**Hand-over after the visit to the stamping shop**

They pass small stampings from press to press by hand and can't find people for it. They need a four-axis cylindrical swing-arm loading robot that swings, lifts, reaches and turns the part. Other press shops ask for the same, so plan on 200 a year.

- **Payload:** 3 kg, gripper included.
- **Reach:** tool centre out to 1,500 mm from the swing axis. Drawn in, the bare robot stays within a 1,350 mm radius.
- **Die opening:** at full reach, the last 400 mm up to the tool centre may stand no more than 100 mm above the tool face.
- **Heights, set by the presses:** tool face from 1,020 to 1,320 mm above the floor.
- **Angles:** 300° of swing in all. The part stays square or turns 90° either way, at any swing angle.
- **Pace:** 600 parts an hour, with 90° between presses and 100 mm lifts. Repeatability ±0.2 mm.
- **Base:** floor space 1,300 × 700 mm with plugs in, height 1,900 mm, mass 350 kg. No floor anchors, because they rearrange the line.
- **Supply:** single-phase 220 V, 3.5 kW installed.
- **Grippers exist already:** 20 mm spigot, 3 mm long, six M6 and a 6 mm pin on a 140 mm circle. They need vacuum and 24 V for a magnet. A part must stay on for half a minute after a power failure.
- **Safety:** ISO 10218-1. The press may not stroke while the arm is in the die. Setters teach it with the gate open.
- **Surroundings:** oil mist and metal slivers, two shifts.
- **Cost:** €11,000 to build, all in.

We are an ordinary builder of small automation. We mill, turn, saw, weld, cut and fold sheet, and assemble. Foundries, forges, extruders, moulders, printing bureaus, gear cutters, hardeners, grinders and coaters are within reach, as are the usual drive and control dealers.

# The design

## Six seconds from die to die

600 parts an hour leave 6.0 s. I set 200°/s for swing, 1,000 mm/s for reach and 500 mm/s for lift. Two 90° swings take 1.4 s, four 380 mm strokes 1.9 s, four 100 mm lifts 1.0 s and gripping about 0.5 s: 4.8 s before settling.

The hard cases are braking the swing with the arm out, and the tool hitting a die while the boom moves vertically.

## Getting in without an elbow

| Choice | Taken | Rejected, and why |
|---|---|---|
| Layout | Turning column, lifting boom, sliding arm | Two 750 mm links: with the tool drawn in to 1,270 mm, the elbow stands 400 mm to the side. It also needs a second precision reducer, a large item within €11,000 |
| Swing | Hollow reducer behind a gear stage | Pinion on a slewing ring: 0.16 mm backlash at 120 mm radius is 2 mm at the tool |
| Reach motor | In a tail behind the column | Ahead of the column: the 145 mm motor pushes the boom some 105 mm out, and only about 370 of the 400 mm stay clear in the die |
| Wrist motor | On the carriage, with a belt along the arm | Over the tool: gearbox and motor alone are 178 mm high |
| Arm | Steel tube | Same tube in aluminium: a third of the stiffness |
| Cabinet frame | Welded tube and plate | Iron casting: a pattern to pay for at 200 a year |

## A swing axis with cables inside

A 37-tooth pinion drives a 91-tooth gear on a 32.54:1 hollow reducer, 80:1 in all. Gear backlash at 1,500 mm is 0.16 / 56.9 / 32.54 × 1,500 = 0.13 mm, plus the reducer's lost motion.

Eight lines rise through a 44 mm tube. They twist between clamps 625 mm apart: 170° / 0.625 m = 272° per metre, within their 360°.

A sleeved steel pin stops the column at ±171°. Peak drive torque puts 500 / 0.105 = 4.8 kN on it. It is made to bend in a full-speed overrun, at an estimated 2,400 N m. The reducer takes 2,450 N m for a moment, too close for an estimate: the neck must be worked out again for the steel's highest strength. The pin comes out through a hatch in the collar.

## The boom passes through its column

The spine is a 20 mm plate with a window, stiffened by two 15 mm ribs. The block that carries the boom's tail runs in the window. The lift screw stands 52 mm off centre so that the reach drive shaft can pass. Two 25 mm rails, 230 mm apart, guide the saddle.

The lift drive brakes when it meets 300 N that the move doesn't explain. I estimate a 760 N peak at full speed, still to be tested. With about 270 N m from the weight of boom and arm, that is 760 × 1.65 + 270 = 1,520 N m on the reducer's bearings, which carry 1,760 N m, and about 5 kN on each lift block.

## 85 mm between tool face and cover

The arm is a 60 × 25 × 3 mm tube. From the carriage, its stiffness is 3 × 210,000 × 45,100 / 788³, just under 60 N/mm. It should yield near 1,070 N at the tool, above the estimated hit.

Vacuum hose and magnet lead reach the disc as flat spirals that take a turn either way.

## What each axis needs and gets

Masses and inertias are estimates.

| Axis | Needs | Rated / peak |
|---|---|---|
| Swing | 33 kg m² (arm out) × 14 rad/s² = 460 N m; 190 N m rms over 6 s | 3.18 × 80 × 0.8 = 203 / 500 N m |
| Lift | 183 kg (boom, screw, rotor) × 10 m/s² + 524 N weight = 2,350 N | 1,800 / 5,000 N |
| Reach | 15.5 kg × 10 m/s² = 155 N, plus screw and rotor | 650 / 1,900 N |
| Wrist | 0.08 kg m² (400 mm square blank) × 14 rad/s² = 1.1 N m | 10 / 13 N m |

The swing peak is 2% above the reducer's 490 N m rating, and occurs only in starts and stops, for which the reducer allows 1,225 N m.

## Stops, permits and held parts

Two force-guided relays carry the press's stroke permit. A stop opens both permit lines at once, brakes all axes, and cuts drives, contactors and lift brake after 0.5 s. In TEACH the enabling switch replaces the gate, the permit stays open and the tool is held to 250 mm/s.

Without power, a normally open valve joins the cups to a 1.9 l reservoir behind a check valve. A leak of 1 l/min costs 0.5 / 1.9 = 0.26 bar in half a minute.

## Materials and processes without hard tooling

| Pieces | Material | Process and what it asks |
|---|---|---|
| Posts, rails | Mild steel S235 | Sawn tube, welded; one post drilling serves all corners |
| Base plate, deck | Mild steel S235 | Laser-cut 15 and 20 mm plate; reducer seat and stop pocket milled |
| Column foot, spine, ribs | Mild steel S235 | Milled; rails lie against milled walls |
| Saddle, boom plate, bed, carriage | Aluminium 6061-T6 | Milled from plate or bar; dowels locate the joints |
| Arm | Structural steel S355 | Sawn tube, drilled |
| Collar, cable tube, spindle | Steel C45 | Turned; collar and spindle also milled, the tube's seal end hardened and ground |
| Centre gear; pinion | 16MnCr5; 42CrMo4 | Hobbed and hardened; seats or bore ground |
| Doors, column and boom covers | Steel DC01 | Laser-cut and folded; clinch nuts where sheet is too thin to tap |
| Arm and tip covers | Aluminium 5052-H32 | Laser-cut and folded, light at the far end |
| Hood cap | PA12 | Printed; 200 a year won't pay for a mould |

Motors, drives, reducer, ball screws, guides, belts, pump and controls are bought. Bellows cover the rails and screws against slivers, and a stainless skin covers the deck's slots and bolt holes.

## Building and reaching it again

Weld and fit out the frame. Hang reducer, gears and motor under the deck, then bolt the deck on. Add collar, column, saddle and lift drive. The bed is built with rails, screw and carriage on the bench. Tail, arm, wrist drive, cables and covers follow.

The lip seal changes from below with the gear case in place, though the lines must be drawn through it. The reach motor's plugs lie behind a hatch under the tail. The bellows pull off for greasing.

## Against the brief

The model below doesn't yet have the changes called for here, and can't be released without them.

| Target | Verdict |
|---|---|
| 3 kg | Met in the 6 s cycle, which swings with the arm drawn in: the load alone then takes 3 × (1.65² − 1.12²) = 4.4 kg m² off the 33, leaving under 165 of 203 N m rms; with the arm out, the swing's 190 of 203 N m rms is to be tested |
| 200 a year | Met: no piece that we make needs a mould or casting pattern |
| Reach 1,500; drawn in 1,350 mm | Met: 1,650; 1,216 over the hose coil |
| Die opening | Met: 85 mm high, 478 mm clear ahead of the boom at 1,500 mm |
| Tool height | Met: 1,000 to 1,340 mm |
| Swing 300°, part square or turned 90° | Met: 340°; the wrist needs 150 + 90 = 240° of its 360° either way |
| 600 an hour | To be tested: 4.8 s before settling, plus what slower lifts add |
| ±0.2 mm | To be tested, with each stop approached from one side: the reducer's lost motion, up to 1 arc minute, is 0.44 mm at 1,500 mm, the largest known share |
| Floor space, height | Met: 1,139 × 675 mm over plugs and feet; 1,712 mm |
| 350 kg | Missed: estimated 376 kg, much of it in deck and base plate; 26 kg, and whatever the other changes add, must come out of these two, their stiffness and strength be worked out again, and the robot be weighed |
| No anchors | Missed: a 760 N hit beside or behind the cabinet can lift a foot for an instant. The feet stand 850 × 560 mm apart, with their studs toward the posts' outer corners. At 350 kg a hit beside the cabinet then tips it at (3,434 × 0.28 − 270) / (1.65 − 0.28) = 505 N, where feet 500 mm apart would give way at 420 N; a single foot lifts sooner, as the column stands behind their middle. Lifts must be slowed wherever one can, until all four stay down at 350 kg; the speed has to be worked out, and whether any is slow enough, as even a slow hit reaches 300 N. Peak swing torque needs friction of 500 / (376 × 9.81 × 0.509) = 0.27 at the feet, or 0.29 at 350 kg. The arm's side thrust, about 270 / 9.81 × 14 = 385 N, comes on top: both together have to be worked out and tested, and the swing slowed if the feet slide |
| 220 V, 3.5 kW | Met: the hardest move, the swing, takes 460 × 3.5 / 0.8 = 2.0 kW; pump and controls add 0.65 kW, which leaves 0.85 kW for motor and drive losses |
| Gripper pattern, vacuum, 24 V | Met: 4 mm of bore is free for the spigot; vacuum and 24 V come through the disc |
| Part held half a minute | To be tested with each gripper |
| ISO 10218-1, press permit, teaching with the gate open | Missed: a broken lift belt drops the boom, as told below; the performance level of stops, permit and speed limit has to be worked out, and the rest tested |
| Oil and slivers, two shifts | Missed: the tail's slot in the column's rear cover is open, and must be closed around the moving tail. How has to be worked out: the cover leans, so that over the lift's stroke the tail shifts 340 × 99 / 567 = 59 mm through it. The life of reducer, screws and twisting lines at 9,600 cycles a day has to be worked out, the rest tested |
| €11,000 | Not costed: parts and hours must be priced before release; welded tube, shared pieces, a steel arm and a single precision reducer serve it |

One weak spot must go: the only lift brake sits on the motor, above an unmonitored belt, so a broken belt drops the boom. The lift screw must get its own spring-applied brake, and a sensor that applies it when screw and motor no longer turn together; its room, a way for the leads past the full cable clamps, and the boom's fall before it grips have to be worked out.

Still open: the tool has no breakaway, and only the lift detects collisions. Swing and reach drives must get that too, and the buyer be asked about a breakaway in the grippers. The swing has no holding brake; whether it can drift on a sloping floor has to be worked out, and a brake added if so.

design.py (build123d, millimetres) builds the pieces and their assembly, and ends with product, the parts list, where each made piece names the folder of its shop programs. Its other words: bodies: what moves as one, the first standing still; joins: how the copies of a body hold; joints: a tree, each at 0 in the pose drawn; couples: gears, screws, belts and cables; cables: drawn only; order: each copy with the way it comes from, and how far; show: about six seconds of the product at work; slings: cloth or cord fast to two bodies; yearly: how many are made in a year; spec: the ratings, loads, sizes and flows of such a product; drives: what moves each axis; tools: tool points with their payload; unit: two parts of one bought reducer or screw; tolerances: datums, sizes and fits that matter, by piece. Part 1 of 5:

FILE: design.py
"""Four-axis cylindrical press-loading robot, 3 kg: swing, lift, reach and wrist."""

from functools import cache
from math import acos, asin, atan2, cos, degrees, hypot, pi, radians, sin, sqrt, tan

from build123d import *


# The origin is the foot of the swing axis, and the arm points along -x. Pieces of a link are drawn top-down on this
# layout, so that they share their hole patterns; standard parts stand on their own origin. A pair is (from, to).
UP, DOWN, FORE, AFT, NEAR, FAR = (0, 0, 1), (0, 0, -1), (-1, 0, 0), (1, 0, 0), (0, -1, 0), (0, 1, 0)
ADD, CUT = Mode.ADD, Mode.SUBTRACT
SHEET, SEAM, LEAD_IN, PLAY = 1.5, 0.2, 0.5, 0.04
NIP, FLOAT = 0.3, 1  # a fixed bearing stands so far out of its seat for its cap to clamp, and a floating one has so much room

# Axes
SWING_RANGE, LIFT_RANGE, REACH_RANGE, WRIST_RANGE = (-170, 170), (-205, 135), (-530, 0), (-360, 360)
TOOL_X, TOOL_Z, PAYLOAD = -1650, 1205, 3

# Cabinet
CAB_X, CAB_W, SHELF_END = (-650, 250), 300, 425
CAB_MID = sum(CAB_X) / 2
BASE_Z, DECK_Z, SKIN = (100, 115), (740, 760), 1
POST, POST_WALL, POST_R, POST_CAP = 70, 4, 10, 12
RAIL, LONG_RAIL_WALL, SHORT_RAIL_WALL, RAIL_R, PIN_INSET = 50, 4, 2.5, 6, 12.5
OPEN_X, OPEN_W, OPEN_Z = (CAB_X[0] + POST, CAB_X[1] - POST), CAB_W - POST, (BASE_Z[1] + RAIL, DECK_Z[0] - RAIL)
OPEN_MID = sum(OPEN_Z) / 2
POSTS = [(x, y) for x in (CAB_X[0] + POST / 2, CAB_X[1] - POST / 2) for y in (-CAB_W + POST / 2, CAB_W - POST / 2)]
FEET, FOOT_D, FOOT_STUD = [(CAB_MID + a * 425, b * 280) for a in (-1, 1) for b in (-1, 1)], 115, 20
FLOOR_X, FLOOR_Y, FLOOR_LAP = (-560, 160), (45, 230), 18
DECK_SLOTS_X, DECK_SLOT = (-560, -475, -400, -310, -235), (400, 50)
FLANGE, DOOR_GAP, CATCH = 25, 1.5, 16
CORNER_R, CORNER_LAND, CORNER_PLATE = 9.5, 2, POST_CAP  # doors, end panels and their openings have round corners
PANEL_SHIM, BACKPLATE_SHIM = 0.8, 1.6  # washers take up what the welded frame is off
DOOR_PIN_X = (CAB_MID - 280, CAB_MID + 280)
PULL_X, PULL_Z, PULL_CUT, PULL_DEPTH = (CAB_MID - 190, CAB_MID + 190), 605, (96, 36), 18
KEEPER_W, KEEPER_SHEET, KEEPER_POST, KEEPER_Y = 60, 3, 25, RAIL - CAB_W  # a screw sunk in each pull holds the door to a keeper
ISOLATOR_AT, ISOLATOR, ISOLATOR_PLATE = (100, 560), (50, 60), (64, 8)  # the main switch in the back panel
CONTROLS, CONTROL_D, CONTROL_DEPTH = {"Mode switch": (0, 560), "Reset button": (-60, 560)}, 22, 40  # beside it
FAN_Z, FAN, FAN_PITCH, FAN_BORE, FAN_FLANGE, FILTER = (390, 546), 120, 105, 116, 4, 125
RECESS_W, RECESS_Z, RECESS_X = 115, (188, 304), CAB_X[0] + 26
SOCKETS, SOCKET_D, INLET_D, INLET, SOCKET_FLAT = [(y, z) for z in (270, 226) for y in (72, 24, -24, -72)], 20, 24, 1, 0.75
# Only the two bus sockets are alike: the poles of each signal socket, and its places
PENDANT = 2
SIGNALS = {"Pendant socket": (12, [PENDANT]), "Socket": (5, [0, 3]), "Fence socket": (7, [4]), "Line stop socket": (6, [5]), "Press socket": (8, [6]), "Neighbour socket": (3, [7])}
PUMP_HOOD_X, PUMP_HOOD_W, PUMP_HOOD_Z, PUMP_HOOD_BEVEL, PUMP_HOOD_SHEET = 422, 240, (130, 372), 52, 2
GUARD_X, GUARD_Z = 325, 212
PUMP_X, PUMP_Z, MOUNT = 335, 200, 15
PUMP_FEET = [(PUMP_X + a * 60, b * 60) for a in (-1, 1) for b in (-1, 1)]
GROMMET_AT, GROMMET_D = (160, 300), 30

# Electrics: x range, z range and depth of each unit on the backplate
BACKPLATE_X, BACKPLATE = (-560, -150), 2
UNITS = {"Swing drive": ((-540, -485), (480, 640), -170), "Lift drive": ((-470, -415), (480, 640), -170),
         "Reach drive": ((-400, -345), (480, 640), -170), "Wrist drive": ((-330, -285), (480, 640), -150),
         "Motion controller": ((-265, -170), (480, 640), -90), "Power supply": ((-390, -230), (255, 350), -30),
         "Mains filter": ((-540, -480), (180, 240), 45),
         "Vacuum valve": ((-400, -360), (180, 240), 40), "Check valve": ((-355, -325), (180, 240), 30), "Vacuum filter": ((-285, -235), (180, 240), 50)}
DIN_X, DIN_Z, FUSE_X, FUSE_Z, FUSE_PITCH = (-550, -160), 410, (-486, -266), 625, 24
DIN_UNITS = {"Breaker": (-515, 36, 70, DIN_Z), "Contactor": (-460, 45, 85, DIN_Z), "Safety relay": (-355, 45, 110, DIN_Z), "Terminal strip": (-260, 120, 45, DIN_Z),
             "Drive fuses": (-419, 4 * FUSE_PITCH, 65, FUSE_Z), "Branch fuses": (-321, 3 * FUSE_PITCH, 65, FUSE_Z)}
CONTACTOR_PITCH, CROSSING, FUSE_CROSSING, EARTH_AT = 52, ((-215, -160), (255, 365)), ((-470, -305), (682, 708)), (-100, 0)
RESISTOR_X, RESISTOR_Y, RESISTOR, RESISTOR_POST = 80, -sum(FLOOR_Y) / 2, (60, 140, 30), 25  # on posts in the air that leaves through the floor
RESISTOR_Z, RESISTOR_HOLES = BASE_Z[1] + SHEET + RESISTOR_POST, [(RESISTOR_X, RESISTOR_Y + side * (RESISTOR[1] / 2 + 6)) for side in (-1, 1)]
TANK_X, TANK_Y, TANK_Z, TANK_D, TANK_FOOT = (-135, 135), 190, 680, 100, 3  # the vacuum reservoir under the deck
TANK_PORTS, PUSH_IN = [(TANK_X[0] - 12, TANK_Y - 22, TANK_Z + rise) for rise in (-15, 15)], 11
BOARD, BOARD_AT, BOARD_LIFT, BOARD_INSET = (140, 100, 1.6), (-545, 260), 8, 5
BOARD_PLUGS = {"brake": (20, True), "controller": (70, True), "carriage": (118, True), "press": (29, False), "neighbour": (57, False), "safety": (86, False), "supply": (120, False)}
EARTH_BAR_X, EARTH_BAR, TAB = (40, 130), 7, 11
EARTH_TABS = {"Door-1": ((CAB_MID, SHEET - CAB_W, 230), FAR), "Door-2": ((CAB_MID, CAB_W - SHEET, 230), NEAR),
              "Front panel-1": ((CAB_X[0] + SHEET, 170, 200), AFT), "Socket plate-1": ((RECESS_X - SHEET, 0, 246), AFT),
              "Back panel-1": ((CAB_X[1] - SHEET, -170, 200), FORE), "Pump hood-1": ((300, PUMP_HOOD_W - PUMP_HOOD_SHEET, 330), NEAR)}
EARTH_WAYS = [(EARTH_BAR_X[0] + 18 + 11 * k, 0, BASE_Z[1] + EARTH_BAR) for k in range(len(EARTH_TABS))]

# Swing drive
REDUCER_RATIO, REDUCER_D, REDUCER_PILOT, REDUCER_BORE, REDUCER_PCD = 32.54, 222, 182, 54, 202
PILOT_PLAY, CLAMP, CLAMP_RISE, TUBE_LANES = 0.15, 8, 100, [(x, y) for y in (13.5, 4.5, -4.5, -13.5) for x in (4.5, -4.5)]
REDUCER_Z, MOUNT_Z, OUTPUT_D, OUTPUT_Z, INPUT_D, INPUT_Z = 718, DECK_Z[0] + 1, 150, 768, 84, 699
MODULE, GEAR_TEETH, PINION_TEETH, GEAR_Z, BACKLASH = 1.25, 91, 37, (690, 702), 0.08
PINION_X, PINION_HUB_Z = MODULE * (GEAR_TEETH + PINION_TEETH) / 2, 672
CASE_D, CASE_Z, CASE_PILOT_Z, CASE_ROOM = 250, 667, 709, 124
SEAL_D, SEAL_W, ORING, ORING_DEPTH, MOTOR_ORING, MOTOR_ORING_DEPTH = 65, 8, (166, 3), 2.3, (70, 1.5), 1.15
GEAR_BEARING, CUP_GRIP, CASE_FLOOR, SEAL_Z = (60, 68, 12), 0.05, GEAR_Z[0] - 2, CASE_Z
CUP_SEAT = (-0.056, -0.037)  # 68 R6, the seat of an ISO 3245 drawn cup in light metal
SEAL_SHOULDER, SEAL_PLATE = (58, 2), (54, 86, 2)  # bore and height; bore, outside and thickness
GEAR_BEARING_Z = SEAL_Z + SEAL_W + SEAL_SHOULDER[1]
GEAR_HUB_Z = GEAR_BEARING_Z + FLOAT
GREASE_IN, GREASE_OUT, VENT_Z, VENT_D = (10, 50), (0, 60), 801, 8  # grease goes in under the gears and comes out over the reducer
TUBE_D, TUBE_SEAT, TUBE_BORE, TUBE_Z, TUBE_FLANGE = 50, 52, 44, 655, 60
SEAL_TRACK = [(TUBE_D - 3.6, TUBE_Z), (TUBE_D, TUBE_Z + 5), (TUBE_D, GEAR_BEARING_Z + 6)]
# The swing's stop: a web in the collar meets the sleeved pin at 171 degrees. The drive's 500 N m stress the pin's neck to
# 160 MPa. An overrun at full speed, 200 J, bends it by about 30 degrees at under 2,400 N m, which the reducer bears. Those
# 23 kN press the pin's foot on the flank of the deck's pocket at 110 MPa and pull 14 kN on two of its M8, so the deck stays
# elastic. To renew it, swing to 0, take off the collar's hatch, undo its screws from the cabinet, lift it and draw it out.
STOP_R, STOP_D, STOP_NECK, STOP_ROOT_R, STOP_Z, STOP_SLEEVE, DOG, DOG_Z = 105, 22, 18, 1.5, 790, 20, 10, 779
STOP_FOOT_X, STOP_FOOT_W, STOP_FOOT_Z, STOP_FOOT_R, STOP_PLAY = (94, 184), 24, (749, DECK_Z[1] + SKIN), 8, 0.05
STOP_GATE_X, STOP_GATE_W, STOP_GATE_Z, STOP_GATE_R, STOP_HATCH_W = 92, 25, 803, 9, 37
JACK_PCD = 120

# Column
EYE_HOLES, TIE_HOLES = ((10, -125), (10, 125)), [(y, z) for y in (-138, 138) for z in (960, 1340)]
COLLAR_D, COLLAR_Z, COLLAR_WEB_Z, COLLAR_SKIRT, SPIGOT_D, SPIGOT = 245, (763, 810), 792, 5, 80, 4
STOP_HATCH_X = COLLAR_D / 2 - COLLAR_SKIRT  # a flat on the back of the collar
FOOT_X, FOOT_W, FOOT_Z = (-95, 95), 170, 830
COLUMN_X, COLUMN_W, COLUMN_Z, RIB = (-60, 80), 163, (848, 1448), 15
SPINE_X, WINDOW_W, WINDOW_Z, RAIL_SEAT_X = (25, 45), 86, 868, 27
TOP_Z, TOP_END = COLUMN_Z[1] + 15, 303
COVER_X, COVER_W, COVER_SEAM_X, STRIP = COLUMN_X[0] - SHEET, COLUMN_W + SHEET, 90, 20
REAR_FOOT, REAR_PEAK, HOOD_END, TAIL_SLOT = (239, COLUMN_Z[0] - SHEET), (338, 1414), 305, (54, 895, 1402)
CAP_Z, CAP_BEVEL, CAP_END, CAP_KNEE = 1712, 40, 153, (83, 1635)
HOOD_STEP_Z, HOOD_EAVE_Z, COVER_PLAY, STAY = 1654, 1583, 0.5, 4
CAP_PLAY = 0.25  # the sides of cap and upper hood are free wings, which their screws draw in onto the top plate
CAP_X, CAP_W = COVER_X - COVER_PLAY, COVER_W + CAP_PLAY
ENTRY_AT, ENTRY_D, ENTRY_LANES = (128, 100), 32, {8: -6, 6: 6}
BELLOWS_X, BELLOWS_W = (-58, -36), 146
# Each way cover: its pleats, the width of a pleat's side, and its closed and open length; open is 85% of the fabric
PLEATS = {"Lower": (16, 21, 30, 570), "Upper": (12, 21, 25, 430), "Front": (22, 17, 40, 635), "Rear": (22, 17, 40, 635)}

# Lift drive
GUIDES = {25: dict(rail=(23, 22), block=(48, 84, 40), holes=35, m=6, sunk=9), 15: dict(rail=(15, 15), block=(34, 61, 28), holes=26, m=4, sunk=5.3)}
RAIL_PITCH, DATUM = 60, (5, 4)  # the ledge that the master rail's blocks are pushed against: width and height
LIFT_RAIL_Y, LIFT_RAIL_Z, LIFT_BLOCK_Z = 115, (853, 1443), (1105, 1260)
LIFT_X, LIFT_Y, LIFT_D, LIFT_LEAD, LIFT_NUT_D = 18, 52, 25, 10, 40
# The lift screw is set to the rails: the nut is tightened with the saddle at the bottom, beside the foot bearing, and then the
# housing with the saddle at the top. Until then each has this room in its bore, as have their screws.
LIFT_FLOAT = 0.6
LIFT_BEARING, FOOT_BEARING, REACH_BEARING, TIP_BEARING = (20, 47, 14), (17, 35, 10), (15, 32, 9), (20, 42, 12)
SHAFT_WASHER, END_THREAD = (28, 3), 15  # a washer on a screw in the end of its shaft retains each lift pulley
HOUSING_PILOT, HOUSING_D, HOUSING_Z, HOUSING_CAP = 57, 84, (1441, 1475), 5
BELT_PITCH, BELT_BACK, LIFT_TEETH, LIFT_BELT, LIFT_PULLEY_Z = 5, 1.7, 30, 350, (1490, 1514)
LIFT_MOTOR_Y = LIFT_Y - (LIFT_BELT - LIFT_TEETH * BELT_PITCH) / 2
MOTOR_POST, POST_HOLES, POST_LUG, MOTOR_PLATE, LIFT_POST_X = (90, 12, 52), 33, (56, 66), 10, 54
LIFT_PLATE_W = 48
LIFT_MOTOR_Z = TOP_Z + MOTOR_POST[2] + MOTOR_PLATE
LIFT_BUFFER, REACH_BUFFER = (20, 20, 6, 10), (25, 15, 6, 10)
LIFT_BUFFER_AT = [(-23, y) for y in (-78, -50, 50, 78)]  # a row along the saddle's edge at each end of its stroke
SERVOS = {80: dict(pilot=70, pcd=90, shaft=19, out=35, key=6, m=6, flange=10), 60: dict(pilot=50, pcd=70, shaft=14, out=30, key=5, m=5, flange=8)}
SWING_MOTOR, LIFT_MOTOR, REACH_MOTOR, WRIST_MOTOR = 150, 180, 145, 100

# Boom
SADDLE_X, SADDLE_W, SADDLE_Z, CABLE_HOLE = (-33, -13), 140, (1075, 1290), (-67, 34)
BOOM_Z, BOOM_PLATE_X, BOOM_PLATE_W = (1130, 1150), -380, 123
GUSSET_Y, GUSSET_Z, GUSSET_TOE, GUSSET_KNEE_X, LEDGE = (107, 122), 1237, (-275, 1172), -170, 8
NUT_BLOCK_X, NUT_BLOCK_Y, NUT_BLOCK_Z, TONGUE = 45, (-43, 84), 1230, (120, 43, 1172)
BED_X, BED_W, BED_Z, BED_SHOULDER, TROUGH, END_PLATE = (-878, -166), 60, 1180, 3, (26, 1161), (12, 58, 1235)
REACH_Z, REACH_D, REACH_LEAD, REACH_NUT_D, REACH_NUT_PCD = 1192, 20, 20, 36, 47
REACH_RAIL_Y, REACH_RAIL_X, REACH_BLOCK_X, REACH_BUFFER_AT = 43, (-870, -170), (-829, -757), (40, 1222)
FIXED_X = BED_X[1] + 4, BED_X[1] + 4 + 2 * REACH_BEARING[2]  # the screw's thrust bearings, in the heel of the bed
TAIL_X, TAIL_W, TAIL_Z, TAIL_SPLIT_Z, TAIL_SHEET = (56, 415), 50, (1135, 1235.5), 1184, 3
TAIL_FLOOR = TAIL_Z[0] + TAIL_SHEET
DRIVE_X, DRIVE_W, COUPLING_X, HEEL_COUPLING_X, SHAFT_X = (165, 255), 42, (200, 246), (-127, -81), (-102, 218)
HATCH_X, HATCH_W, PLUG_GAP = (322, 401), 44, (338, 28)  # the reach motor's plugs are reached from below
SHROUD_X, SHROUD_W = (-163, -137, -61), 50  # the guard over the heel coupling: its nose, its sides' start and its end
CLIP_X, CLIP_LANES, CLIP = 128, {7: -27, 6: -36}, 8
BOOM_X, CHIN_X = (-1022, -110), BED_X[0] - END_PLATE[0]
BOOM_SECTION = [(BED_W + SHEET, BOOM_Z[1] + 1), (BED_W + SHEET, 1170), (85, 1234), (85, 1277), (66, 1317), (50, 1317)]
BOOM_TOP = BOOM_SECTION[-1][1]
ROOT_X, ROOT_BROW_X, ROOT_RAKE = (-388, -80), -338, 0.5
ROOT_SECTION = [(BOOM_PLATE_W + SHEET, BOOM_Z[0]), (BOOM_PLATE_W + SHEET, 1166), (130, 1238), (118, 1274), (87.5, 1274)]
PLEAT_X, PLEAT_W, PLEAT_Z = (-985, -155), BOOM_SECTION[-2][0], (BOOM_TOP + 1, 1338)
SLIDER, SLIDER_EAR, SLIDER_TONGUE, SLIDER_PLAY = 0.8, (74, 6), 16, 1.5  # a guide plate in each pleat straddles both covers' ledges
CHAIN, CHAIN_WALL, CHAIN_PITCH, CHAIN_TAB = (32, 22), 1.5, 24, 20
CHAIN_Y, CHAIN_LOOP_X, CHAIN_FIXED_X, DUCT_X = -106, -975, -704, (-682, -355)
LIFT_CHAIN_Y, LIFT_CHAIN_W, LIFT_CHAIN_R, LIFT_CHAIN_Z, LIFT_CHAIN_ENDS = -112, 50, 55, 1040, (1200, 1150)
LIFT_CHAIN_X = SPINE_X[1] + CHAIN[1] + 2 * LIFT_CHAIN_R

# Carriage and arm
CARRIAGE_X, CARRIAGE_W, CARRIAGE_Z = (-862, -712), 65, (BED_Z + GUIDES[15]["block"][2], 1238)
NUT_HOUSING_X, NUT_HOUSING_W, NUT_HOUSING_Z = (-818, -770), 24, (1166, 1222)
ARM_X, ARM_W, ARM_H, ARM_WALL, ARM_R, HOSE_IN_X, HOSE_OUT_X, HOSE_HOLE = (-1595, -716), 30, 25, 3, 4.5, -780, -1512, 22
ARM_TOP = CARRIAGE_Z[1] + ARM_H
ARM_COVER_X, TIP_END, TIP_SKIRT_Z, TIP_GAP = (-1612, -868), -1685, 1250, 5
ARM_SECTION = [(ARM_W + SHEET, 1240), (ARM_W + SHEET, 1258), (35, 1268), (35, 1284), (29, 1290)]
TIP_X, TIP_Z, TIP_LIP, TIP_TONGUE, TIP_BEVEL = -1677, (1232, 1258), 2, (-1535, 24), 10
DISC_D, DISC, HUB_D, HUB_Z, DISC_PILOT, TOOL_PCD, HUB_PCD = 160, 8, 56, 1228, 20, 140, 42
DISC_PIN, DISC_PIN_SUNK, PIN_SEAT, PIN_HOLE = (6, 14), 8, 5.97, 6.02
WRIST_TEETH, WRIST_BELT, WRIST_BELT_Z, GEARBOX_RATIO = (18, 36), 1790, (1266.5, 1281.5), 10
WRIST_X = TOOL_X + (WRIST_BELT - sum(WRIST_TEETH) * BELT_PITCH / 2) / 2
WRIST_POST_X, WRIST_POST_Y, WRIST_PLATE_X, GEARBOX = -812, 42, (-864, -762), 78
GEARBOX_Z = CARRIAGE_Z[1] + MOTOR_POST[2] + MOTOR_PLATE
HOOD_BASE_Z, HOOD_LEDGE_X = (1320, 1328), -738
HOOD_X, HOOD_W, HOOD_Z, HOOD_BEVEL = (-905, -760), 65, (1319, 1466), 11
NECK_X, NECK_W, NECK_Z, HOOD_CAP = (-883, -773), 45, 1487, (14, 11)
DISPLAY_X, DISPLAY_Z = (-796, -766), (1366, 1406)
LOUVRE_X, LOUVRE_Z, LOUVRE = (-882, -849), 1397, [(0, 0), (36, 29), (36, 23), (9, 0), (36, -23), (36, -29)]  # two arrow-shaped vents
TERMINAL_AT, TERMINAL_H = (TOOL_X + 84, -14), 14
COIL_R, COIL_END_R, ELBOW_ANGLE, OUTLET_ANGLE, OUTLET_H = (90, 43), 36, 130, 310, 8.5  # hose and magnet lead end beside the hub

# Metric screws: pitch, clearance hole, counterbore, head diameter, hexagon socket
METRIC = {3: (0.5, 3.4, 6.5, 5.5, 2.5), 4: (0.7, 4.5, 8, 7, 3), 5: (0.8, 5.5, 10, 8.5, 4), 6: (1, 6.6, 11, 10, 5),
          8: (1.25, 9, 15, 13, 6), 10: (1.5, 11, 18, 16, 8), 12: (1.75, 13.5, 20, 18, 10)}
CAP, BUTTON, SET = "Cap screw", "Button screw", "Set screw"
STANDARD = {CAP: "ISO4762", BUTTON: "ISO7380", SET: "ISO4026"}
CLINCH = {3: (4.2, 6.3, 1.5), 4: (5.4, 7.9, 2)}  # self-clinching nuts: hole, body and height


def pm(half, about=0):
    return about - half, about + half


def ring(count, pcd, start=0, about=(0, 0)):
    turns = [radians(start + 360 * k / count) for k in range(count)]
    return [(about[0] + pcd / 2 * cos(a), about[1] + pcd / 2 * sin(a)) for a in turns]


def grid(xs, ys, zs):
    xs, ys, zs = (v if isinstance(v, (tuple, list)) else (v,) for v in (xs, ys, zs))
    return [(x, y, z) for x in xs for y in ys for z in zs]


def level(points, z):
    return [(x, y, z) for x, y in points]


def across(points, x):
    return [(x, y, z) for y, z in points]


def along(points, y):
    return [(x, y, z) for x, z in points]


def frame(at, way=UP, x_dir=None):
    return Location(Plane(origin=at, x_dir=x_dir or (UP if way[0] else AFT), z_dir=way))


def rail_holes(span):
    count = int((span[1] - span[0] - 20) // RAIL_PITCH) + 1
    return [sum(span) / 2 + RAIL_PITCH * (k - (count - 1) / 2) for k in range(count)]


class Screws:
    """A pattern of like screws. The heads bear at the points and look along way; grip is what they clamp."""
    patterns = []

    def __init__(self, link, kind, d, length, way, points, grip, sunk=0, mirrored=False):
        self.link, self.kind, self.d, self.length, self.grip, self.sunk = link, kind, d, length, grip, sunk
        self.seats = [(p, way) for p in points] + [((x, -y, z), (way[0], -way[1], way[2])) for x, y, z in points if mirrored]
        self.piece = f"{kind} M{d}x{length}"
        before = sum(len(s.seats) for s in Screws.patterns if s.piece == self.piece)
        self.names = [f"{self.piece}-{before + k + 1}" for k in range(len(self.seats))]
        Screws.patterns.append(self)

    def places(self, below=0):
        return [frame(p, way) * Pos(0, 0, -below) for p, way in self.seats]

    def nuts(self, beyond=0):
        """The size and the seat of a nut on each screw, so far behind what it clamps."""
        return [(self.d, at * Rot(180, 0, 0)) for at in self.places(self.grip + beyond)]

    def threads(self, depth=None):
        ends = [(at.position, (at * Pos(0, 0, -(depth or self.length - self.grip + 2))).position) for at in self.places(self.grip)]
        return [thread(self.d, a, b) for a, b in ends]

    def steps(self, then=None):
        """then: a further move, where the screws are carried in round a corner."""
        ways, travel = dict.fromkeys(way for _, way in self.seats), self.length + self.sunk + 4
        path = lambda way: {"path": [[3 * travel * w for w in way], list(then)]} if then else {}
        return [put([n for n, (_, w) in zip(self.names, self.seats) if w == way], way, travel, **path(way)) for way in ways]


def thread(d, start, end, male=False, pitch=None):
    return {"male": male, "d": d, "pitch": pitch or METRIC[d][0], "from": list(start), "to": list(end)}


def put(names, way=UP, travel=100, **more):
    names = [names] if isinstance(names, str) else names
    return {"put": [n if n[-1].isdigit() and "-" in n or n[0] == "@" else n + "-1" for n in names], "from": list(way), "travel": travel, **more}


def on_disc(r, angle):
    return TOOL_X + r * cos(radians(angle)), r * sin(radians(angle))


JACK_HOLES = ring(4, JACK_PCD, 45)

# Screws of the cabinet
FAN_HOLES = ring(4, FAN_PITCH * sqrt(2), 45)
DECK_BOLTS = Screws("base", CAP, 12, 20, UP, level(POSTS, DECK_Z[0] + 7), 7, sunk=13)
FLOOR_SCREWS = Screws("base", BUTTON, 5, 10, UP, grid((FLOOR_X[0] - 9, FLOOR_X[1] + 9), (-215, -60), BASE_Z[1] + SHEET), SHEET, mirrored=True)
FRONT_SCREWS, BACK_SCREWS = (Screws("base", BUTTON, 4, 8, FAR, grid(x, SHEET + PANEL_SHIM - OPEN_W, pm(170, OPEN_MID)), SHEET + PANEL_SHIM, mirrored=True) for x in (CAB_X[0] + 15, CAB_X[1] - 15))
DOOR_PINS = Screws("base", CAP, 4, 12, UP, grid(DOOR_PIN_X, PIN_INSET - CAB_W, OPEN_Z[0]), 0, mirrored=True)
CATCH_SCREWS = Screws("base", CAP, 4, 20, DOWN, grid(DOOR_PIN_X, RAIL - PIN_INSET - CAB_W, OPEN_Z[1] - CATCH), CATCH, mirrored=True)
KEEPER_SCREWS = Screws("base", CAP, 4, 12, DOWN, [p for x in PULL_X for p in grid(pm(20, x), KEEPER_Y - PIN_INSET, OPEN_Z[1] - KEEPER_SHEET)], KEEPER_SHEET, mirrored=True)
DOOR_SCREWS = Screws("base", CAP, 5, 12, NEAR, grid(PULL_X, KEEPER_Y - KEEPER_POST - 4, PULL_Z), 4, sunk=5, mirrored=True)
ISOLATOR_SCREWS = Screws("base", CAP, 4, 12, AFT, across(ring(2, 48, 45, ISOLATOR_AT), CAB_X[1] + 3), 3 + SHEET, sunk=ISOLATOR_PLATE[1] - 3)
FAN_SCREWS = Screws("base", BUTTON, 4, 20, FORE, [(CAB_X[0] - 7, y, z + at) for at in FAN_Z for y, z in FAN_HOLES], 7 + SHEET + FAN_FLANGE)
SOCKET_SCREWS = Screws("base", BUTTON, 3, 6, FORE, grid(RECESS_X - SHEET - 2, pm(RECESS_W - 12), (RECESS_Z[0] + 12, RECESS_Z[1] - 12)), 2)
PUMP_SCREWS = Screws("base", CAP, 6, 10, UP, level(PUMP_FEET, BASE_Z[1] + MOUNT + 4), 4)
PUMP_HOOD_SCREWS = Screws("base", BUTTON, 4, 8, FORE, grid(CAB_X[1] - SHEET, pm(214), (200, 330)), SHEET)
GUARD_SCREWS = Screws("base", BUTTON, 4, 8, NEAR, [(GUARD_X + x, -PUMP_HOOD_W - 2, GUARD_Z + z) for x, z in FAN_HOLES], 2, mirrored=True)
BACKPLATE_FEET, BACKPLATE_HEADS = (Screws("base", CAP, 6, 12, way, grid((-520, -355, -190), 16, z + grip * way[2]), grip) for way, z, grip in ((UP, BASE_Z[1], BACKPLATE), (DOWN, DECK_Z[0], BACKPLATE + BACKPLATE_SHIM)))
EARTH_SCREW = Screws("base", CAP, 6, 12, UP, [(*EARTH_AT, BASE_Z[1] + 1)], 1)
EARTH_BAR_SCREWS = Screws("base", CAP, 5, 16, UP, grid((EARTH_BAR_X[0] + 6, EARTH_BAR_X[1] - 6), 0, BASE_Z[1] + EARTH_BAR), EARTH_BAR)
UNIT_SCREWS = {name: Screws("base", BUTTON, 4, 6, NEAR if depth < 0 else FAR, grid(sum(x) / 2, -2 if depth < 0 else BACKPLATE + 2, (z[0] - 6, z[1] + 6)), 2) for name, (x, z, depth) in UNITS.items()}
DIN_SCREWS = Screws("base", BUTTON, 4, 6, FAR, grid((DIN_X[0] + 8, -326, DIN_X[1] - 8), BACKPLATE + 1, DIN_Z), 1)
FUSE_SCREWS = Screws("base", BUTTON, 4, 6, FAR, grid((FUSE_X[0] + 9, FUSE_X[1] - 9), BACKPLATE + 1, FUSE_Z), 1)
RESISTOR_SCREWS = Screws("base", BUTTON, 4, 8, UP, level(RESISTOR_HOLES, RESISTOR_Z + 2), 2)
TANK_SCREWS = Screws("base", CAP, 6, 16, DOWN, grid((TANK_X[0] - 10, TANK_X[1] + 10), TANK_Y, DECK_Z[0] - TANK_FOOT), TANK_FOOT)
BOARD_HOLES = [(x, y) for x in (BOARD_INSET, BOARD[0] - BOARD_INSET) for y in (BOARD_INSET, BOARD[1] - BOARD_INSET)] + [(BOARD[0] / 2, y) for y in (18, BOARD[1] - 18)]
BOARD_SCREWS = Screws("base", BUTTON, 3, 6, NEAR, [(BOARD_AT[0] + x, -BOARD_LIFT - BOARD[2], BOARD_AT[1] + z) for x, z in BOARD_HOLES], BOARD[2])


def servo_screws(link, size, length, face):
    s = SERVOS[size]
    seats = [tuple((face * Pos(x, y, -s["flange"])).position) for x, y in ring(4, s["pcd"], 45)]
    return Screws(link, CAP, s["m"], length, tuple(-round(v) for v in face.z_axis.direction), seats, s["flange"])


# Where the motors' flanges lie: the shaft along z, the plugs toward x
SWING_FACE, LIFT_FACE = frame((PINION_X, 0, CASE_Z), UP, NEAR), frame((LIFT_X, LIFT_MOTOR_Y, LIFT_MOTOR_Z), DOWN, AFT)
REACH_FACE, WRIST_FACE = frame((DRIVE_X[1], 0, REACH_Z), FORE, DOWN), frame((WRIST_X, 0, GEARBOX_Z + GEARBOX), DOWN, FAR)

# Screws of the swing and the column
# The reducer has eight screws of its own, class 12.9, which grip 2,900 N m; four more hold the gear case to it.
REDUCER_BOLTS = Screws("base", CAP, 8, 40, DOWN, level(ring(8, REDUCER_PCD, 22.5), REDUCER_Z), MOUNT_Z - REDUCER_Z)
CASE_BOLTS = Screws("base", CAP, 8, 90, DOWN, level(ring(4, REDUCER_PCD, 45), CASE_Z), MOUNT_Z - CASE_Z)
SEAL_SCREWS = Screws("base", BUTTON, 4, 10, DOWN, level(ring(3, 76, 60), CASE_Z - SEAL_PLATE[2]), SEAL_PLATE[2])
STOP_SCREWS = Screws("base", CAP, 8, 20, DOWN, grid((138, 170), pm(14), DECK_Z[0]), STOP_FOOT_Z[0] - DECK_Z[0])
STOP_HATCH_SCREWS = Screws("column", BUTTON, 4, 8, AFT, grid(STOP_HATCH_X + SHEET, pm(31), (COLLAR_WEB_Z + COLLAR_Z[1]) / 2), SHEET)
GEAR_SCREWS = Screws("centre gear", CAP, 5, 12, DOWN, level(ring(6, 74), GEAR_Z[0] + 5), INPUT_Z - GEAR_Z[0] - 5, sunk=5)
PINION_SCREW = Screws("swing rotor", SET, 5, 8, FAR, [(PINION_X, SERVOS[80]["shaft"] / 2 + 8, PINION_HUB_Z + 7)], 0)
LOWER_CLAMP_SCREWS, UPPER_CLAMP_SCREWS = (Screws(link, BUTTON, 5, 16, UP, grid(-22, pm(33), z + CLAMP), CLAMP) for link, z in (("base", BASE_Z[1] + CLAMP_RISE), ("column", COLUMN_Z[0])))
SWING_MOTOR_SCREWS = servo_screws("base", 80, 20, SWING_FACE)
COLLAR_BOLTS = Screws("column", CAP, 10, 50, UP, level(ring(8, 120, 22.5), COLLAR_Z[1] - 11), COLLAR_Z[1] - 11 - OUTPUT_Z, sunk=11)
FOOT_BOLTS = Screws("column", CAP, 12, 40, UP, level([(-46, -76), (-12, -100), (62, -80)], COLUMN_Z[0] - 13), COLUMN_Z[0] - 13 - COLLAR_Z[1], sunk=13, mirrored=True)
RIB_Y = COLUMN_W - RIB / 2
RIB_BOLT_X, SPINE_MID = (-45, 0, 52), sum(SPINE_X) / 2
COLUMN_BOLTS = [(x, -RIB_Y) for x in RIB_BOLT_X] + [(SPINE_MID, -100)]
RIB_BOLTS = Screws("column", CAP, 8, 45, DOWN, level(COLUMN_BOLTS, COLLAR_Z[1] + 9), COLUMN_Z[0] - COLLAR_Z[1] - 9, sunk=9, mirrored=True)
RIB_SCREWS = Screws("column", CAP, 8, 25, NEAR, grid(SPINE_MID, 9 - COLUMN_W, [sum(COLUMN_Z) / 2 + 124 * k for k in range(-2, 3)]), RIB - 9, sunk=9, mirrored=True)
TOP_BOLTS = Screws("column", CAP, 8, 30, UP, level(COLUMN_BOLTS, TOP_Z), TOP_Z - COLUMN_Z[1], mirrored=True)
LIFT_RAIL_SCREWS = Screws("column", CAP, 6, 25, FORE, grid(RAIL_SEAT_X - 13, -LIFT_RAIL_Y, rail_holes(LIFT_RAIL_Z)), 13, mirrored=True)
HOUSING_SCREWS = Screws("column", CAP, 6, 30, UP, level(ring(4, 70, 45, (LIFT_X, LIFT_Y)), HOUSING_Z[1] + HOUSING_CAP), HOUSING_Z[1] + HOUSING_CAP - TOP_Z)
LIFT_POST_SCREWS = Screws("column", CAP, 6, 75, UP, grid(pm(LIFT_POST_X, LIFT_X), pm(POST_HOLES, LIFT_MOTOR_Y), LIFT_MOTOR_Z), LIFT_MOTOR_Z - TOP_Z)
LIFT_JACKS = Screws("column", SET, 5, 16, FAR, grid(pm(LIFT_POST_X, LIFT_X), LIFT_MOTOR_Y + LIFT_PLATE_W + 16, LIFT_MOTOR_Z - MOTOR_PLATE / 2), 0)
LIFT_MOTOR_SCREWS = servo_screws("column", 80, 20, LIFT_FACE)
LIFT_PULLEY_MID = sum(LIFT_PULLEY_Z) / 2
SCREW_PULLEY_SCREW = Screws("lift screw", SET, 4, 10, FORE, [(LIFT_X - FOOT_BEARING[0] / 2 - 10, LIFT_Y, LIFT_PULLEY_MID)], 0)
MOTOR_PULLEY_SCREW = Screws("lift rotor", SET, 4, 10, FORE, [(LIFT_X - SERVOS[80]["shaft"] / 2 - 10, LIFT_MOTOR_Y, LIFT_PULLEY_MID)], 0)
SCREW_END_SCREW = Screws("lift screw", CAP, 6, 16, UP, [(LIFT_X, LIFT_Y, LIFT_PULLEY_Z[1] + SHAFT_WASHER[1])], SHAFT_WASHER[1])
MOTOR_END_SCREW = Screws("lift rotor", CAP, 6, 16, DOWN, [(LIFT_X, LIFT_MOTOR_Y, LIFT_PULLEY_Z[0] - SHAFT_WASHER[1])], SHAFT_WASHER[1])
STRIP_SCREWS = Screws("column", BUTTON, 4, 10, FORE, grid(COVER_X, -RIB_Y, [sum(COLUMN_Z) / 2 + 170 * (k - 1.5) for k in range(4)]), SHEET, mirrored=True)
CAP_SCREWS, UPPER_HOOD_SCREWS = (Screws("column", BUTTON, 4, 8, NEAR, grid(xs, -CAP_W, TOP_Z - 7.5), SHEET + CAP_PLAY, mirrored=True) for xs in ((-25, 68), (172, 269)))
REAR_SCREWS = Screws("column", CAP, 4, 20, UP, grid((125, 235), -150, TOP_Z), TOP_Z - COLUMN_Z[1], mirrored=True)
STAY_SCREWS = Screws("column", CAP, 5, 12, UP, grid(64, pm(12), COLUMN_Z[0] + STAY), STAY)
REAR_FOOT_SCREW = Screws("column", BUTTON, 4, 6, DOWN, [(190, 0, REAR_FOOT[1])], SHEET)
LIFT_CHAIN_SCREWS = Screws("column", BUTTON, 4, 10, AFT, grid(SPINE_X[1] + 3, pm(10, LIFT_CHAIN_Y), LIFT_CHAIN_ENDS[0] + 10), 3)

# Screws of the boom
LIFT_BLOCK_SCREWS = Screws("boom", CAP, 6, 20, FORE, [p for z in LIFT_BLOCK_Z for p in grid(SADDLE_X[0] + 7, pm(GUIDES[25]["holes"] / 2, -LIFT_RAIL_Y), pm(GUIDES[25]["holes"] / 2, z))], 13, sunk=7, mirrored=True)
GUSSET_MID = sum(GUSSET_Y) / 2
SADDLE_BOLTS = Screws("boom", CAP, 8, 30, AFT, grid(SADDLE_X[1] - 9, pm(GUSSET_MID), (1168, 1218)) + grid(SADDLE_X[1] - 9, (-66, 0, 66), sum(BOOM_Z) / 2), 11, sunk=9)
GUSSET_BOLTS = Screws("boom", CAP, 8, 25, DOWN, grid((-95, -160, -235), -GUSSET_MID, BOOM_Z[0] + 9), 11, sunk=9, mirrored=True)
NUT_BLOCK_BOLTS = Screws("boom", CAP, 8, 25, FORE, grid(SADDLE_X[0] + 9, (-32, 18), (1165, 1218)), 11, sunk=9)
LIFT_NUT_SCREWS = Screws("boom", CAP, 6, 25, UP, level(ring(4, 51, 45, (LIFT_X, LIFT_Y)), NUT_BLOCK_Z + 12), 12)
LEDGE_SCREWS = Screws("boom", CAP, 4, 12, UP, grid(sum(BELLOWS_X) / 2, pm(GUSSET_MID), GUSSET_Z + 3), 3, sunk=5)
BED_BOLTS = Screws("boom", CAP, 8, 25, DOWN, grid((-220, -280, -340), -REACH_RAIL_Y, BOOM_Z[0] + 9), 11, sunk=9, mirrored=True)
REACH_RAIL_SCREWS = Screws("boom", CAP, 4, 20, UP, grid(rail_holes(REACH_RAIL_X), -REACH_RAIL_Y, BED_Z + 9.7), 9.7, mirrored=True)
NOSE_SCREWS, HEEL_SCREWS = (Screws("boom", CAP, 6, length, way, grid(x + way[0] * grip, (-52, -34, 34, 52), 1172), grip)
                            for way, x, length, grip in ((FORE, BED_X[0], 25, END_PLATE[0]), (AFT, BED_X[1], 35, FIXED_X[1] - NIP - BED_X[1])))
TAIL_SCREWS = Screws("boom", BUTTON, 6, 16, DOWN, grid((68, 108), pm(28), TAIL_Z[0]), TAIL_SHEET)
DRIVE_SCREWS = Screws("boom", BUTTON, 6, 16, DOWN, grid((180, 228), pm(33), TAIL_Z[0]), TAIL_SHEET)
REACH_CAP_SCREWS = Screws("boom", CAP, 4, 16, AFT, across(ring(4, 44, 45, (0, REACH_Z)), FIXED_X[1] + 6), 6)
REACH_MOTOR_SCREWS = servo_screws("boom", 80, 20, REACH_FACE)
COUPLING_SCREWS = Screws("reach screw", SET, 5, 10, UP, [(COUPLING_X[0] + 8, 0, REACH_Z + 16), (COUPLING_X[1] - 10, 0, REACH_Z + SERVOS[80]["shaft"] / 2 + 10)], 0)
HEEL_COUPLING_SCREWS = Screws("reach screw", SET, 5, 10, UP, grid((HEEL_COUPLING_X[0] + 8, HEEL_COUPLING_X[1] - 10), 0, REACH_Z + 16), 0)
SHROUD_SCREWS = Screws("boom", BUTTON, 4, 8, UP, grid(SHROUD_X[0] + 8, pm(18), END_PLATE[2] + SHEET), SHEET)
HATCH_SCREWS = Screws("boom", BUTTON, 4, 6, DOWN, grid((HATCH_X[0] + 8, HATCH_X[1] - 9), pm(36), TAIL_Z[0] - SHEET), SHEET)
CLIP_SCREW = Screws("boom", BUTTON, 4, 16, UP, [(CLIP_X - 18, -32, TONGUE[2] + CLIP)], CLIP)
LID_SCREWS = Screws("boom", BUTTON, 4, 8, UP, grid((180, 228), pm(34), TAIL_Z[1]), SHEET)
BOOM_COVER_SCREWS = Screws("boom", BUTTON, 4, 8, NEAR, grid((-862, -725, -520, -300), -BED_W - SHEET, 1159), SHEET, mirrored=True)
ROOT_SCREWS = Screws("boom", BUTTON, 5, 10, NEAR, grid((-284, -189), -BOOM_PLATE_W - SHEET, 1143), SHEET, mirrored=True)
PLEAT_SCREWS = Screws("boom", BUTTON, 3, 6, UP, grid((PLEAT_X[0] - 11, PLEAT_X[1] + 11), pm(56), BOOM_TOP + SHEET), SHEET)
DUCT_STAY_SCREWS = Screws("boom", CAP, 4, 12, DOWN, grid(-700, (-50, -34), BOOM_Z[1] - STAY), STAY)
DUCT_SCREWS = Screws("boom", BUTTON, 4, 6, UP, grid((DUCT_X[0] + 10, DUCT_X[1] - 12), CHAIN_Y, BOOM_Z[1] + SHEET), SHEET)
CHAIN_FOOT_SCREWS = Screws("boom", BUTTON, 4, 8, UP, grid(CHAIN_FIXED_X + 10, pm(10, CHAIN_Y), BOOM_Z[1] + 3), 3)

LIFT_BRACKET_SCREWS = Screws("boom", BUTTON, 4, 8, NEAR, grid((LIFT_CHAIN_X + 16, LIFT_CHAIN_X + 32), -TAIL_W - 2, 1164), 2)
LIFT_CHAIN_END_SCREWS = Screws("boom", BUTTON, 4, 8, FORE, grid(LIFT_CHAIN_X - 3, pm(10, LIFT_CHAIN_Y), LIFT_CHAIN_ENDS[1] + 10), 3)

# Screws of the carriage, the arm and the wrist
REACH_BLOCK_SCREWS = Screws("carriage", CAP, 4, 30, UP, [p for x in REACH_BLOCK_X for p in grid(pm(GUIDES[15]["holes"] / 2, x), pm(GUIDES[15]["holes"] / 2, -REACH_RAIL_Y), CARRIAGE_Z[1] - 4.5)], 25.5, sunk=4.5, mirrored=True)
REACH_NUT_SCREWS = Screws("carriage", CAP, 6, 20, AFT, across(ring(4, REACH_NUT_PCD, 45, (0, REACH_Z)), NUT_HOUSING_X[1] + 10), 10)
NUT_HOUSING_SCREWS = Screws("carriage", CAP, 5, 20, UP, grid((-808, -794), pm(17), CARRIAGE_Z[1] - 6), 10, sunk=6)
ARM_BOLTS = Screws("carriage", CAP, 6, 16, UP, grid((-852, -732), pm(18), CARRIAGE_Z[1] + ARM_WALL), ARM_WALL)
TIP_SCREWS = Screws("carriage", BUTTON, 5, 12, DOWN, grid((-1585, -1545), pm(14), CARRIAGE_Z[1]), ARM_WALL)
RETAINER_SCREWS = Screws("carriage", BUTTON, 3, 8, UP, level(ring(4, TIP_BEARING[1] + 8, 45, (TOOL_X, 0)), TIP_Z[1] + 2), 2)
DISC_SCREWS = Screws("disc", CAP, 5, 12, DOWN, level(ring(4, HUB_PCD, 45, (TOOL_X, 0)), TOOL_Z + 5), DISC - 5, sunk=5)
TERMINAL_SCREW = Screws("carriage", BUTTON, 3, 12, DOWN, [(*TERMINAL_AT, CARRIAGE_Z[1] - 9.5)], 9.5, sunk=TERMINAL_H - 9.5)
GEARBOX_SCREWS = Screws("carriage", CAP, 5, 12, DOWN, level(ring(4, 52, 45, (WRIST_X, 0)), GEARBOX_Z - 4.5), 4.5, sunk=5.5)
WRIST_MOTOR_SCREWS = servo_screws("carriage", 60, 16, WRIST_FACE)
GEARBOX_HUB_SCREW = Screws("wrist rotor", SET, 4, 5, FORE, [(WRIST_X - SERVOS[60]["shaft"] / 2 - 5, 0, GEARBOX_Z + GEARBOX - 14)], 0)
WRIST_PULLEY_SCREW = Screws("wrist pulley", SET, 4, 5, FORE, [(WRIST_X - SERVOS[60]["shaft"] / 2 - 5, 0, WRIST_BELT_Z[1] + 5.5)], 0)
WRIST_POST_SCREWS = Screws("carriage", CAP, 6, 100, UP, grid(pm(POST_HOLES, WRIST_POST_X), pm(WRIST_POST_Y), HOOD_BASE_Z[1]), HOOD_BASE_Z[1] - CARRIAGE_Z[1])
WRIST_JACKS = Screws("carriage", SET, 5, 16, FORE, grid(WRIST_PLATE_X[0] - 16, pm(WRIST_POST_Y), GEARBOX_Z - MOTOR_PLATE / 2), 0)
ARM_COVER_SCREWS = Screws("carriage", BUTTON, 4, 6, NEAR, grid((-1560, -1500, -1335, -1170, -1005), -ARM_W - SHEET, 1249), SHEET, mirrored=True)
HOOD_SCREWS = Screws("carriage", BUTTON, 3, 8, FAR, grid((-885, -830, -775), HOOD_W, 1324), SHEET)
HOOD_CAP_SCREWS = Screws("carriage", BUTTON, 3, 6, DOWN, grid((NECK_X[0] + 15, NECK_X[1] - 15), 0, NECK_Z - SHEET), SHEET)
BRACKET_SCREWS = Screws("carriage", BUTTON, 4, 8, UP, grid(-884, (-55, -42), HOOD_BASE_Z[1] + 2), 2)
CHAIN_END_SCREWS = Screws("carriage", BUTTON, 4, 8, DOWN, grid(CHAIN_LOOP_X + 10, pm(10, CHAIN_Y), HOOD_BASE_Z[1] - 3), 3)

# Sheet that is too thin to tap has self-clinching nuts: its body, and the nuts
NUTS = {"Socket recess": ("base", SOCKET_SCREWS.nuts(SHEET)),
        "Pump hood": ("base", PUMP_HOOD_SCREWS.nuts(PUMP_HOOD_SHEET) + GUARD_SCREWS.nuts(PUMP_HOOD_SHEET)),
        "Backplate": ("base", [n for s in (*UNIT_SCREWS.values(), DIN_SCREWS, FUSE_SCREWS) for n in s.nuts(BACKPLATE)] + BOARD_SCREWS.nuts(BOARD_LIFT + BACKPLATE)),
        "Rear cover": ("column", REAR_SCREWS.nuts(SHEET)), "Tail channel": ("boom", LIFT_BRACKET_SCREWS.nuts(TAIL_SHEET)),
        "Boom cover": ("boom", PLEAT_SCREWS.nuts(SHEET)[::2]), "Far boom cover": ("boom", PLEAT_SCREWS.nuts(SHEET)[1::2]),
        "Lift chain bracket": ("boom", LIFT_CHAIN_END_SCREWS.nuts(2)), "Chain bracket": ("carriage", CHAIN_END_SCREWS.nuts(2))}
CLINCH_NUTS = {size: [(sheet, link, at) for sheet, (link, nuts) in NUTS.items() for d, at in nuts if d == size] for size in CLINCH}

# Dowels: the body, the points on the joint face, and the way that they stand out of the piece that they are pressed into
DOWEL, DOWEL_SUNK, DOWEL_HOLE = (8, 20), 12, 8.05
DOWELS = {"Collar": ("column", [(0, -75, COLLAR_Z[1])], UP),
          "Spine foot": ("column", grid(SPINE_MID, pm(135), COLUMN_Z[0]), DOWN), "Spine head": ("column", grid(SPINE_MID, pm(135), COLUMN_Z[1]), UP),
          "Boom plate edge": ("boom", grid(SADDLE_X[0], pm(33), sum(BOOM_Z) / 2), AFT), "Boom plate": ("boom", grid(-250, pm(REACH_RAIL_Y), BOOM_Z[1]), UP),
          "Nut block": ("boom", grid(SADDLE_X[1], (-32, 74), REACH_Z), FORE),
          "Bed nose": ("boom", grid(BED_X[0], pm(REACH_RAIL_Y), 1158), FORE), "Bed heel": ("boom", grid(BED_X[1], pm(REACH_RAIL_Y), 1158), AFT),
          "Carriage": ("carriage", grid((-835, -748), 0, CARRIAGE_Z[1]), UP)}


# Features. Each works on the part that is being built.
STANDING, HANGING = (Align.CENTER, Align.CENTER, Align.MIN), (Align.CENTER, Align.CENTER, Align.MAX)


def block(x, y, z, mode=ADD, r=0):
    """A box between three pairs, with upright corners of radius r."""
    with BuildSketch(Plane.XY.offset(min(z))) as plan, Locations((sum(x) / 2, sum(y) / 2)):
        sizes = abs(x[1] - x[0]), abs(y[1] - y[0])
        RectangleRounded(*sizes, r) if r else Rectangle(*sizes)
    extrude(plan.sketch, abs(z[1] - z[0]), mode=mode)


def rods(d, points, way, length, mode=ADD):
    with Locations([frame(p, way) for p in points]):
        Cylinder(d / 2, length, align=STANDING, mode=mode)


def holes(d, points, way, depth):
    rods(d, points, way, depth, CUT)


def prism(corners, way, length, mode=ADD, r=0):
    """The outline through corners in space, with its corners rounded by r, drawn out along way."""
    outline = Face(Wire.make_polygon(corners))
    extrude(outline.fillet_2d(r, outline.vertices()) if r else outline, length, dir=way, mode=mode)


def window(u, v, at, way, depth, r=0, mode=CUT):
    """A rectangle between two pairs on the axes that lie square to way, from the plane at."""
    corners = [(u[0], v[0]), (u[1], v[0]), (u[1], v[1]), (u[0], v[1])]
    prism((across if way[0] else along if way[1] else level)(corners, at), way, depth, mode, r)


def turned(profile, places=(Location(),), mode=ADD):
    """The profile of (diameter, height) points, revolved about z at each place."""
    with BuildPart() as body:
        with BuildSketch(Plane.XZ):
            Polygon(*[(d / 2, z) for d, z in profile], align=None)
        revolve(axis=Axis.Z)
    add([at * body.part for at in places], mode=mode)


def seat(d, at, way, depth):
    """A bore with a lead-in, sunk into the face that looks along way."""
    turned([(0, 0), (d + 2 * LEAD_IN, 0), (d, -LEAD_IN), (d, -depth), (0, -depth)], [frame(at, way)], CUT)


def blind_threads(d, places, depth):
    pitch = METRIC[d][0]
    drill, end = round(d - pitch + 0.01, 1), depth + 2 * pitch
    turned([(0, 0), (d, 0), (d, -depth), (drill, -depth), (drill, -end), (0, -end - drill / 2 * tan(radians(20)))], places, CUT)


def clearance(*patterns):
    for s in patterns:
        with Locations(s.places()):
            Cylinder(METRIC[s.d][1] / 2, s.grip, align=HANGING, mode=CUT)
            if s.sunk:
                Cylinder(METRIC[s.d][2] / 2, s.sunk, align=STANDING, mode=CUT)


def tapped(*patterns, through=0):
    """The threads that take these screws: blind, or through a wall so thick."""
    for s in patterns:
        if through:
            with Locations(s.places(s.grip)):
                Cylinder(s.d / 2, through, align=HANGING, mode=CUT)
        else:
            blind_threads(s.d, s.places(s.grip), round(s.length - s.grip + 2 * METRIC[s.d][0]))


def clinch_holes(sheet):
    for d, at in NUTS[sheet][1]:
        with Locations(at):
            Cylinder(CLINCH[d][0] / 2, TAIL_SHEET, align=HANGING, mode=CUT)


def dowel_seats(name):
    _, points, way = DOWELS[name]
    holes(DOWEL[0], points, tuple(-w for w in way), DOWEL_SUNK + 2)


def dowel_holes(name, depth=DOWEL[1] - DOWEL_SUNK + 2):
    holes(DOWEL_HOLE, *DOWELS[name][1:], depth)


def slots(screws, angle, play=6):
    with BuildSketch([Plane.XY.offset(screws.seats[0][0][2])]) as plan, Locations([p[:2] for p, _ in screws.seats]):
        SlotCenterToCenter(play, METRIC[screws.d][1], rotation=angle)
    extrude(plan.sketch, -screws.grip, mode=CUT)


def keyway_depth(d, key):
    return d / 2 + key / 2 - 0.2


def keyed_bore(d, key, at, span, toward=AFT):
    """An upright bore with a DIN 6885 keyway."""
    with Locations(frame((*at, span[0]), UP, toward)):
        Cylinder(d / 2, span[1] - span[0], align=STANDING, mode=CUT)
        Box(keyway_depth(d, key), key, span[1] - span[0], align=(Align.MIN, Align.CENTER, Align.MIN), mode=CUT)


def key_shape(size, length, at=(0, 0, 0), mode=ADD):
    """An upright DIN 6885 key with its underside at the point, facing +x, or its seat."""
    with BuildSketch(Plane.YZ.offset(at[0])) as outline, Locations(at[1:]):
        SlotOverall(length, size, rotation=90)
    extrude(outline.sketch, size, mode=mode)


def panels(inside, *outlines, t=SHEET):
    """Bent sheet from the outlines of its outer faces, with an inner radius of t. The first is the base, and inside
    is a point on its metal side. Each other is a flange on its first edge. Other edges that meet stay open seams."""
    def sides(p):
        return list(zip(p, p[1:] + p[:1]))

    def normal(p):
        return sum((Vector(a).cross(Vector(b)) for a, b in sides(p)), Vector()).normalized()

    faces, normals, bends, ends = [], {}, [], {}
    for p in map(list, outlines):
        if faces:
            bends += [(p[0], p[1]), (p[1], p[0])]
        wrong_way = (p[0], p[1]) in normals if faces else normal(p).dot(Vector(inside) - Vector(p[0])) > 0
        faces.append(p[::-1] if wrong_way else p)
        normals |= dict.fromkeys(sides(faces[-1]), normal(faces[-1]))

    def fold(a, b):
        n, m = normals[a, b], normals[b, a]
        return n.get_angle(m), n.cross(m).dot(Vector(b) - Vector(a)) > 0

    def set_back(a, b):
        if (b, a) not in normals:
            return 0
        angle, outward = fold(a, b)
        return (outward + ((a, b) in bends)) * t * tan(radians(angle / 2)) + SEAM * ((a, b) not in bends)

    for p in faces:
        n, corners = normal(p), []
        inward = [n.cross(Vector(b) - Vector(a)).normalized() for a, b in sides(p)]
        back = [max(set_back(*e) for e, v in zip(sides(p), inward) if v.dot(u) > 0.9999 and abs((Vector(e[0]) - Vector(a)).dot(u)) < 0.01) for a, u in zip(p, inward)]
        for k, a in enumerate(p):
            u, v, c = inward[k - 1], inward[k], inward[k - 1].dot(inward[k])
            corners.append(Vector(a) + (v * back[k] if c > 0.9999 else (u * (back[k - 1] - c * back[k]) + v * (back[k] - c * back[k - 1])) / (1 - c * c)))
        ends |= dict(zip(sides(p), sides(corners)))
        prism(corners, -n, t)
    for a, b in bends[::2]:
        (angle, outward), n, (start, end) = fold(a, b), normals[a, b], ends[a, b]
        way = (end - start).normalized()
        shared = sorted((q - start).dot(way) for q in (start, end, *ends[b, a]))[1:3]
        first, last = (start + way * s for s in shared)
        axis = Axis(first - n * 2 * t, way) if outward else Axis(first + n * t, -way)
        revolve(Face(Wire.make_polygon([first, last, last - n * t, first - n * t])), axis, angle)


def spur_teeth(count, at, span, start=0):
    """An involute spur wheel of 20 degrees, with a tooth at the angle start."""
    pitch = MODULE * count / 2
    base, radii = pitch * cos(radians(20)), (pitch - 1.25 * MODULE, pitch, pitch + MODULE)
    involute = lambda r: tan(acos(min(base / r, 1))) - acos(min(base / r, 1))
    half = [(pi * MODULE / 2 - BACKLASH) / (2 * pitch) + involute(pitch) - involute(r) for r in radii]
    flanks = [[(at[0] + r * cos(a), at[1] + r * sin(a)) for r, h in zip(radii, half) for a in [radians(start) + 2 * pi * k / count + side * h]][::-side]
              for k in range(count) for side in (-1, 1)]
    with BuildSketch(Plane.XY.offset(span[0])) as wheel:
        with BuildLine():
            add([edge for flank, following in zip(flanks, flanks[1:] + flanks[:1]) for edge in (Edge.make_three_point_arc(*flank), Edge.make_line(flank[-1], following[0]))])
        make_face()
    extrude(wheel.sketch, span[1] - span[0])


# Cabinet

def make_base_plate():
    with BuildPart() as p:
        block((CAB_X[0], SHELF_END), pm(CAB_W), BASE_Z, r=POST_R)
        for side in (-1, 1):
            block(FLOOR_X, [side * y for y in FLOOR_Y], BASE_Z, CUT, r=20)
        thickness = BASE_Z[1] - BASE_Z[0]
        holes(FOOT_STUD, level(FEET, BASE_Z[0]), UP, thickness)
        holes(6, level(PUMP_FEET, BASE_Z[0]), UP, thickness)
        holes(LOWER_CLAMP_SCREWS.d, [(x, y, BASE_Z[0]) for (x, y, _), _ in LOWER_CLAMP_SCREWS.seats], UP, thickness)
        tapped(FLOOR_SCREWS, BACKPLATE_FEET, EARTH_SCREW, EARTH_BAR_SCREWS, through=thickness)
    return p.part


def make_post():
    """Its holes lie alike from both ends, so that one post serves all four corners."""
    x, y = POSTS[0]
    with BuildPart() as p:
        block(pm(POST / 2, x), pm(POST / 2, y), (BASE_Z[1], DECK_Z[0]), r=POST_R)
        block(pm(POST / 2 - POST_WALL, x), pm(POST / 2 - POST_WALL, y), (BASE_Z[1], DECK_Z[0]), CUT, r=POST_R - POST_WALL)
        tapped(FRONT_SCREWS, through=POST_WALL)
    return p.part


def make_post_cap():
    half = POST / 2 - POST_WALL
    with BuildPart() as p:
        block(pm(half), pm(half), (-POST_CAP, 0), r=POST_R - POST_WALL)
        Hole(DECK_BOLTS.d / 2)
    return p.part


def square_tube(length, wall):
    window(pm(RAIL / 2), pm(RAIL / 2), -length / 2, AFT, length, RAIL_R, ADD)
    window(pm(RAIL / 2 - wall), pm(RAIL / 2 - wall), -length / 2, AFT, length, RAIL_R - wall)


def make_long_rail():
    """Below, its threads take the door's pins; turned over at the top, its catches and keepers."""
    with BuildPart() as p:
        square_tube(OPEN_X[1] - OPEN_X[0], LONG_RAIL_WALL)
        places = [*DOOR_PIN_X, *sorted({x for (x, _, _), _ in KEEPER_SCREWS.seats})]
        holes(DOOR_PINS.d, grid([x - CAB_MID for x in places], PIN_INSET - RAIL / 2, RAIL / 2), DOWN, LONG_RAIL_WALL)
    return p.part


def make_short_rail():
    with BuildPart() as p:
        square_tube(2 * OPEN_W, SHORT_RAIL_WALL)
        holes(4.5, [(0, RAIL / 2, 0)], NEAR, SHORT_RAIL_WALL)  # vent for welding
    return p.part


def make_frame_corner():
    """It is welded into a corner of an opening, flush with the outside, and dressed. It reaches past the tubes' round edges to their flats."""
    reach = CORNER_LAND + CORNER_R
    with BuildPart() as p:
        block((0, reach), (0, reach), (-CORNER_PLATE, 0))
        holes(2 * CORNER_R, [(reach, reach, 0)], DOWN, CORNER_PLATE)
    return p.part
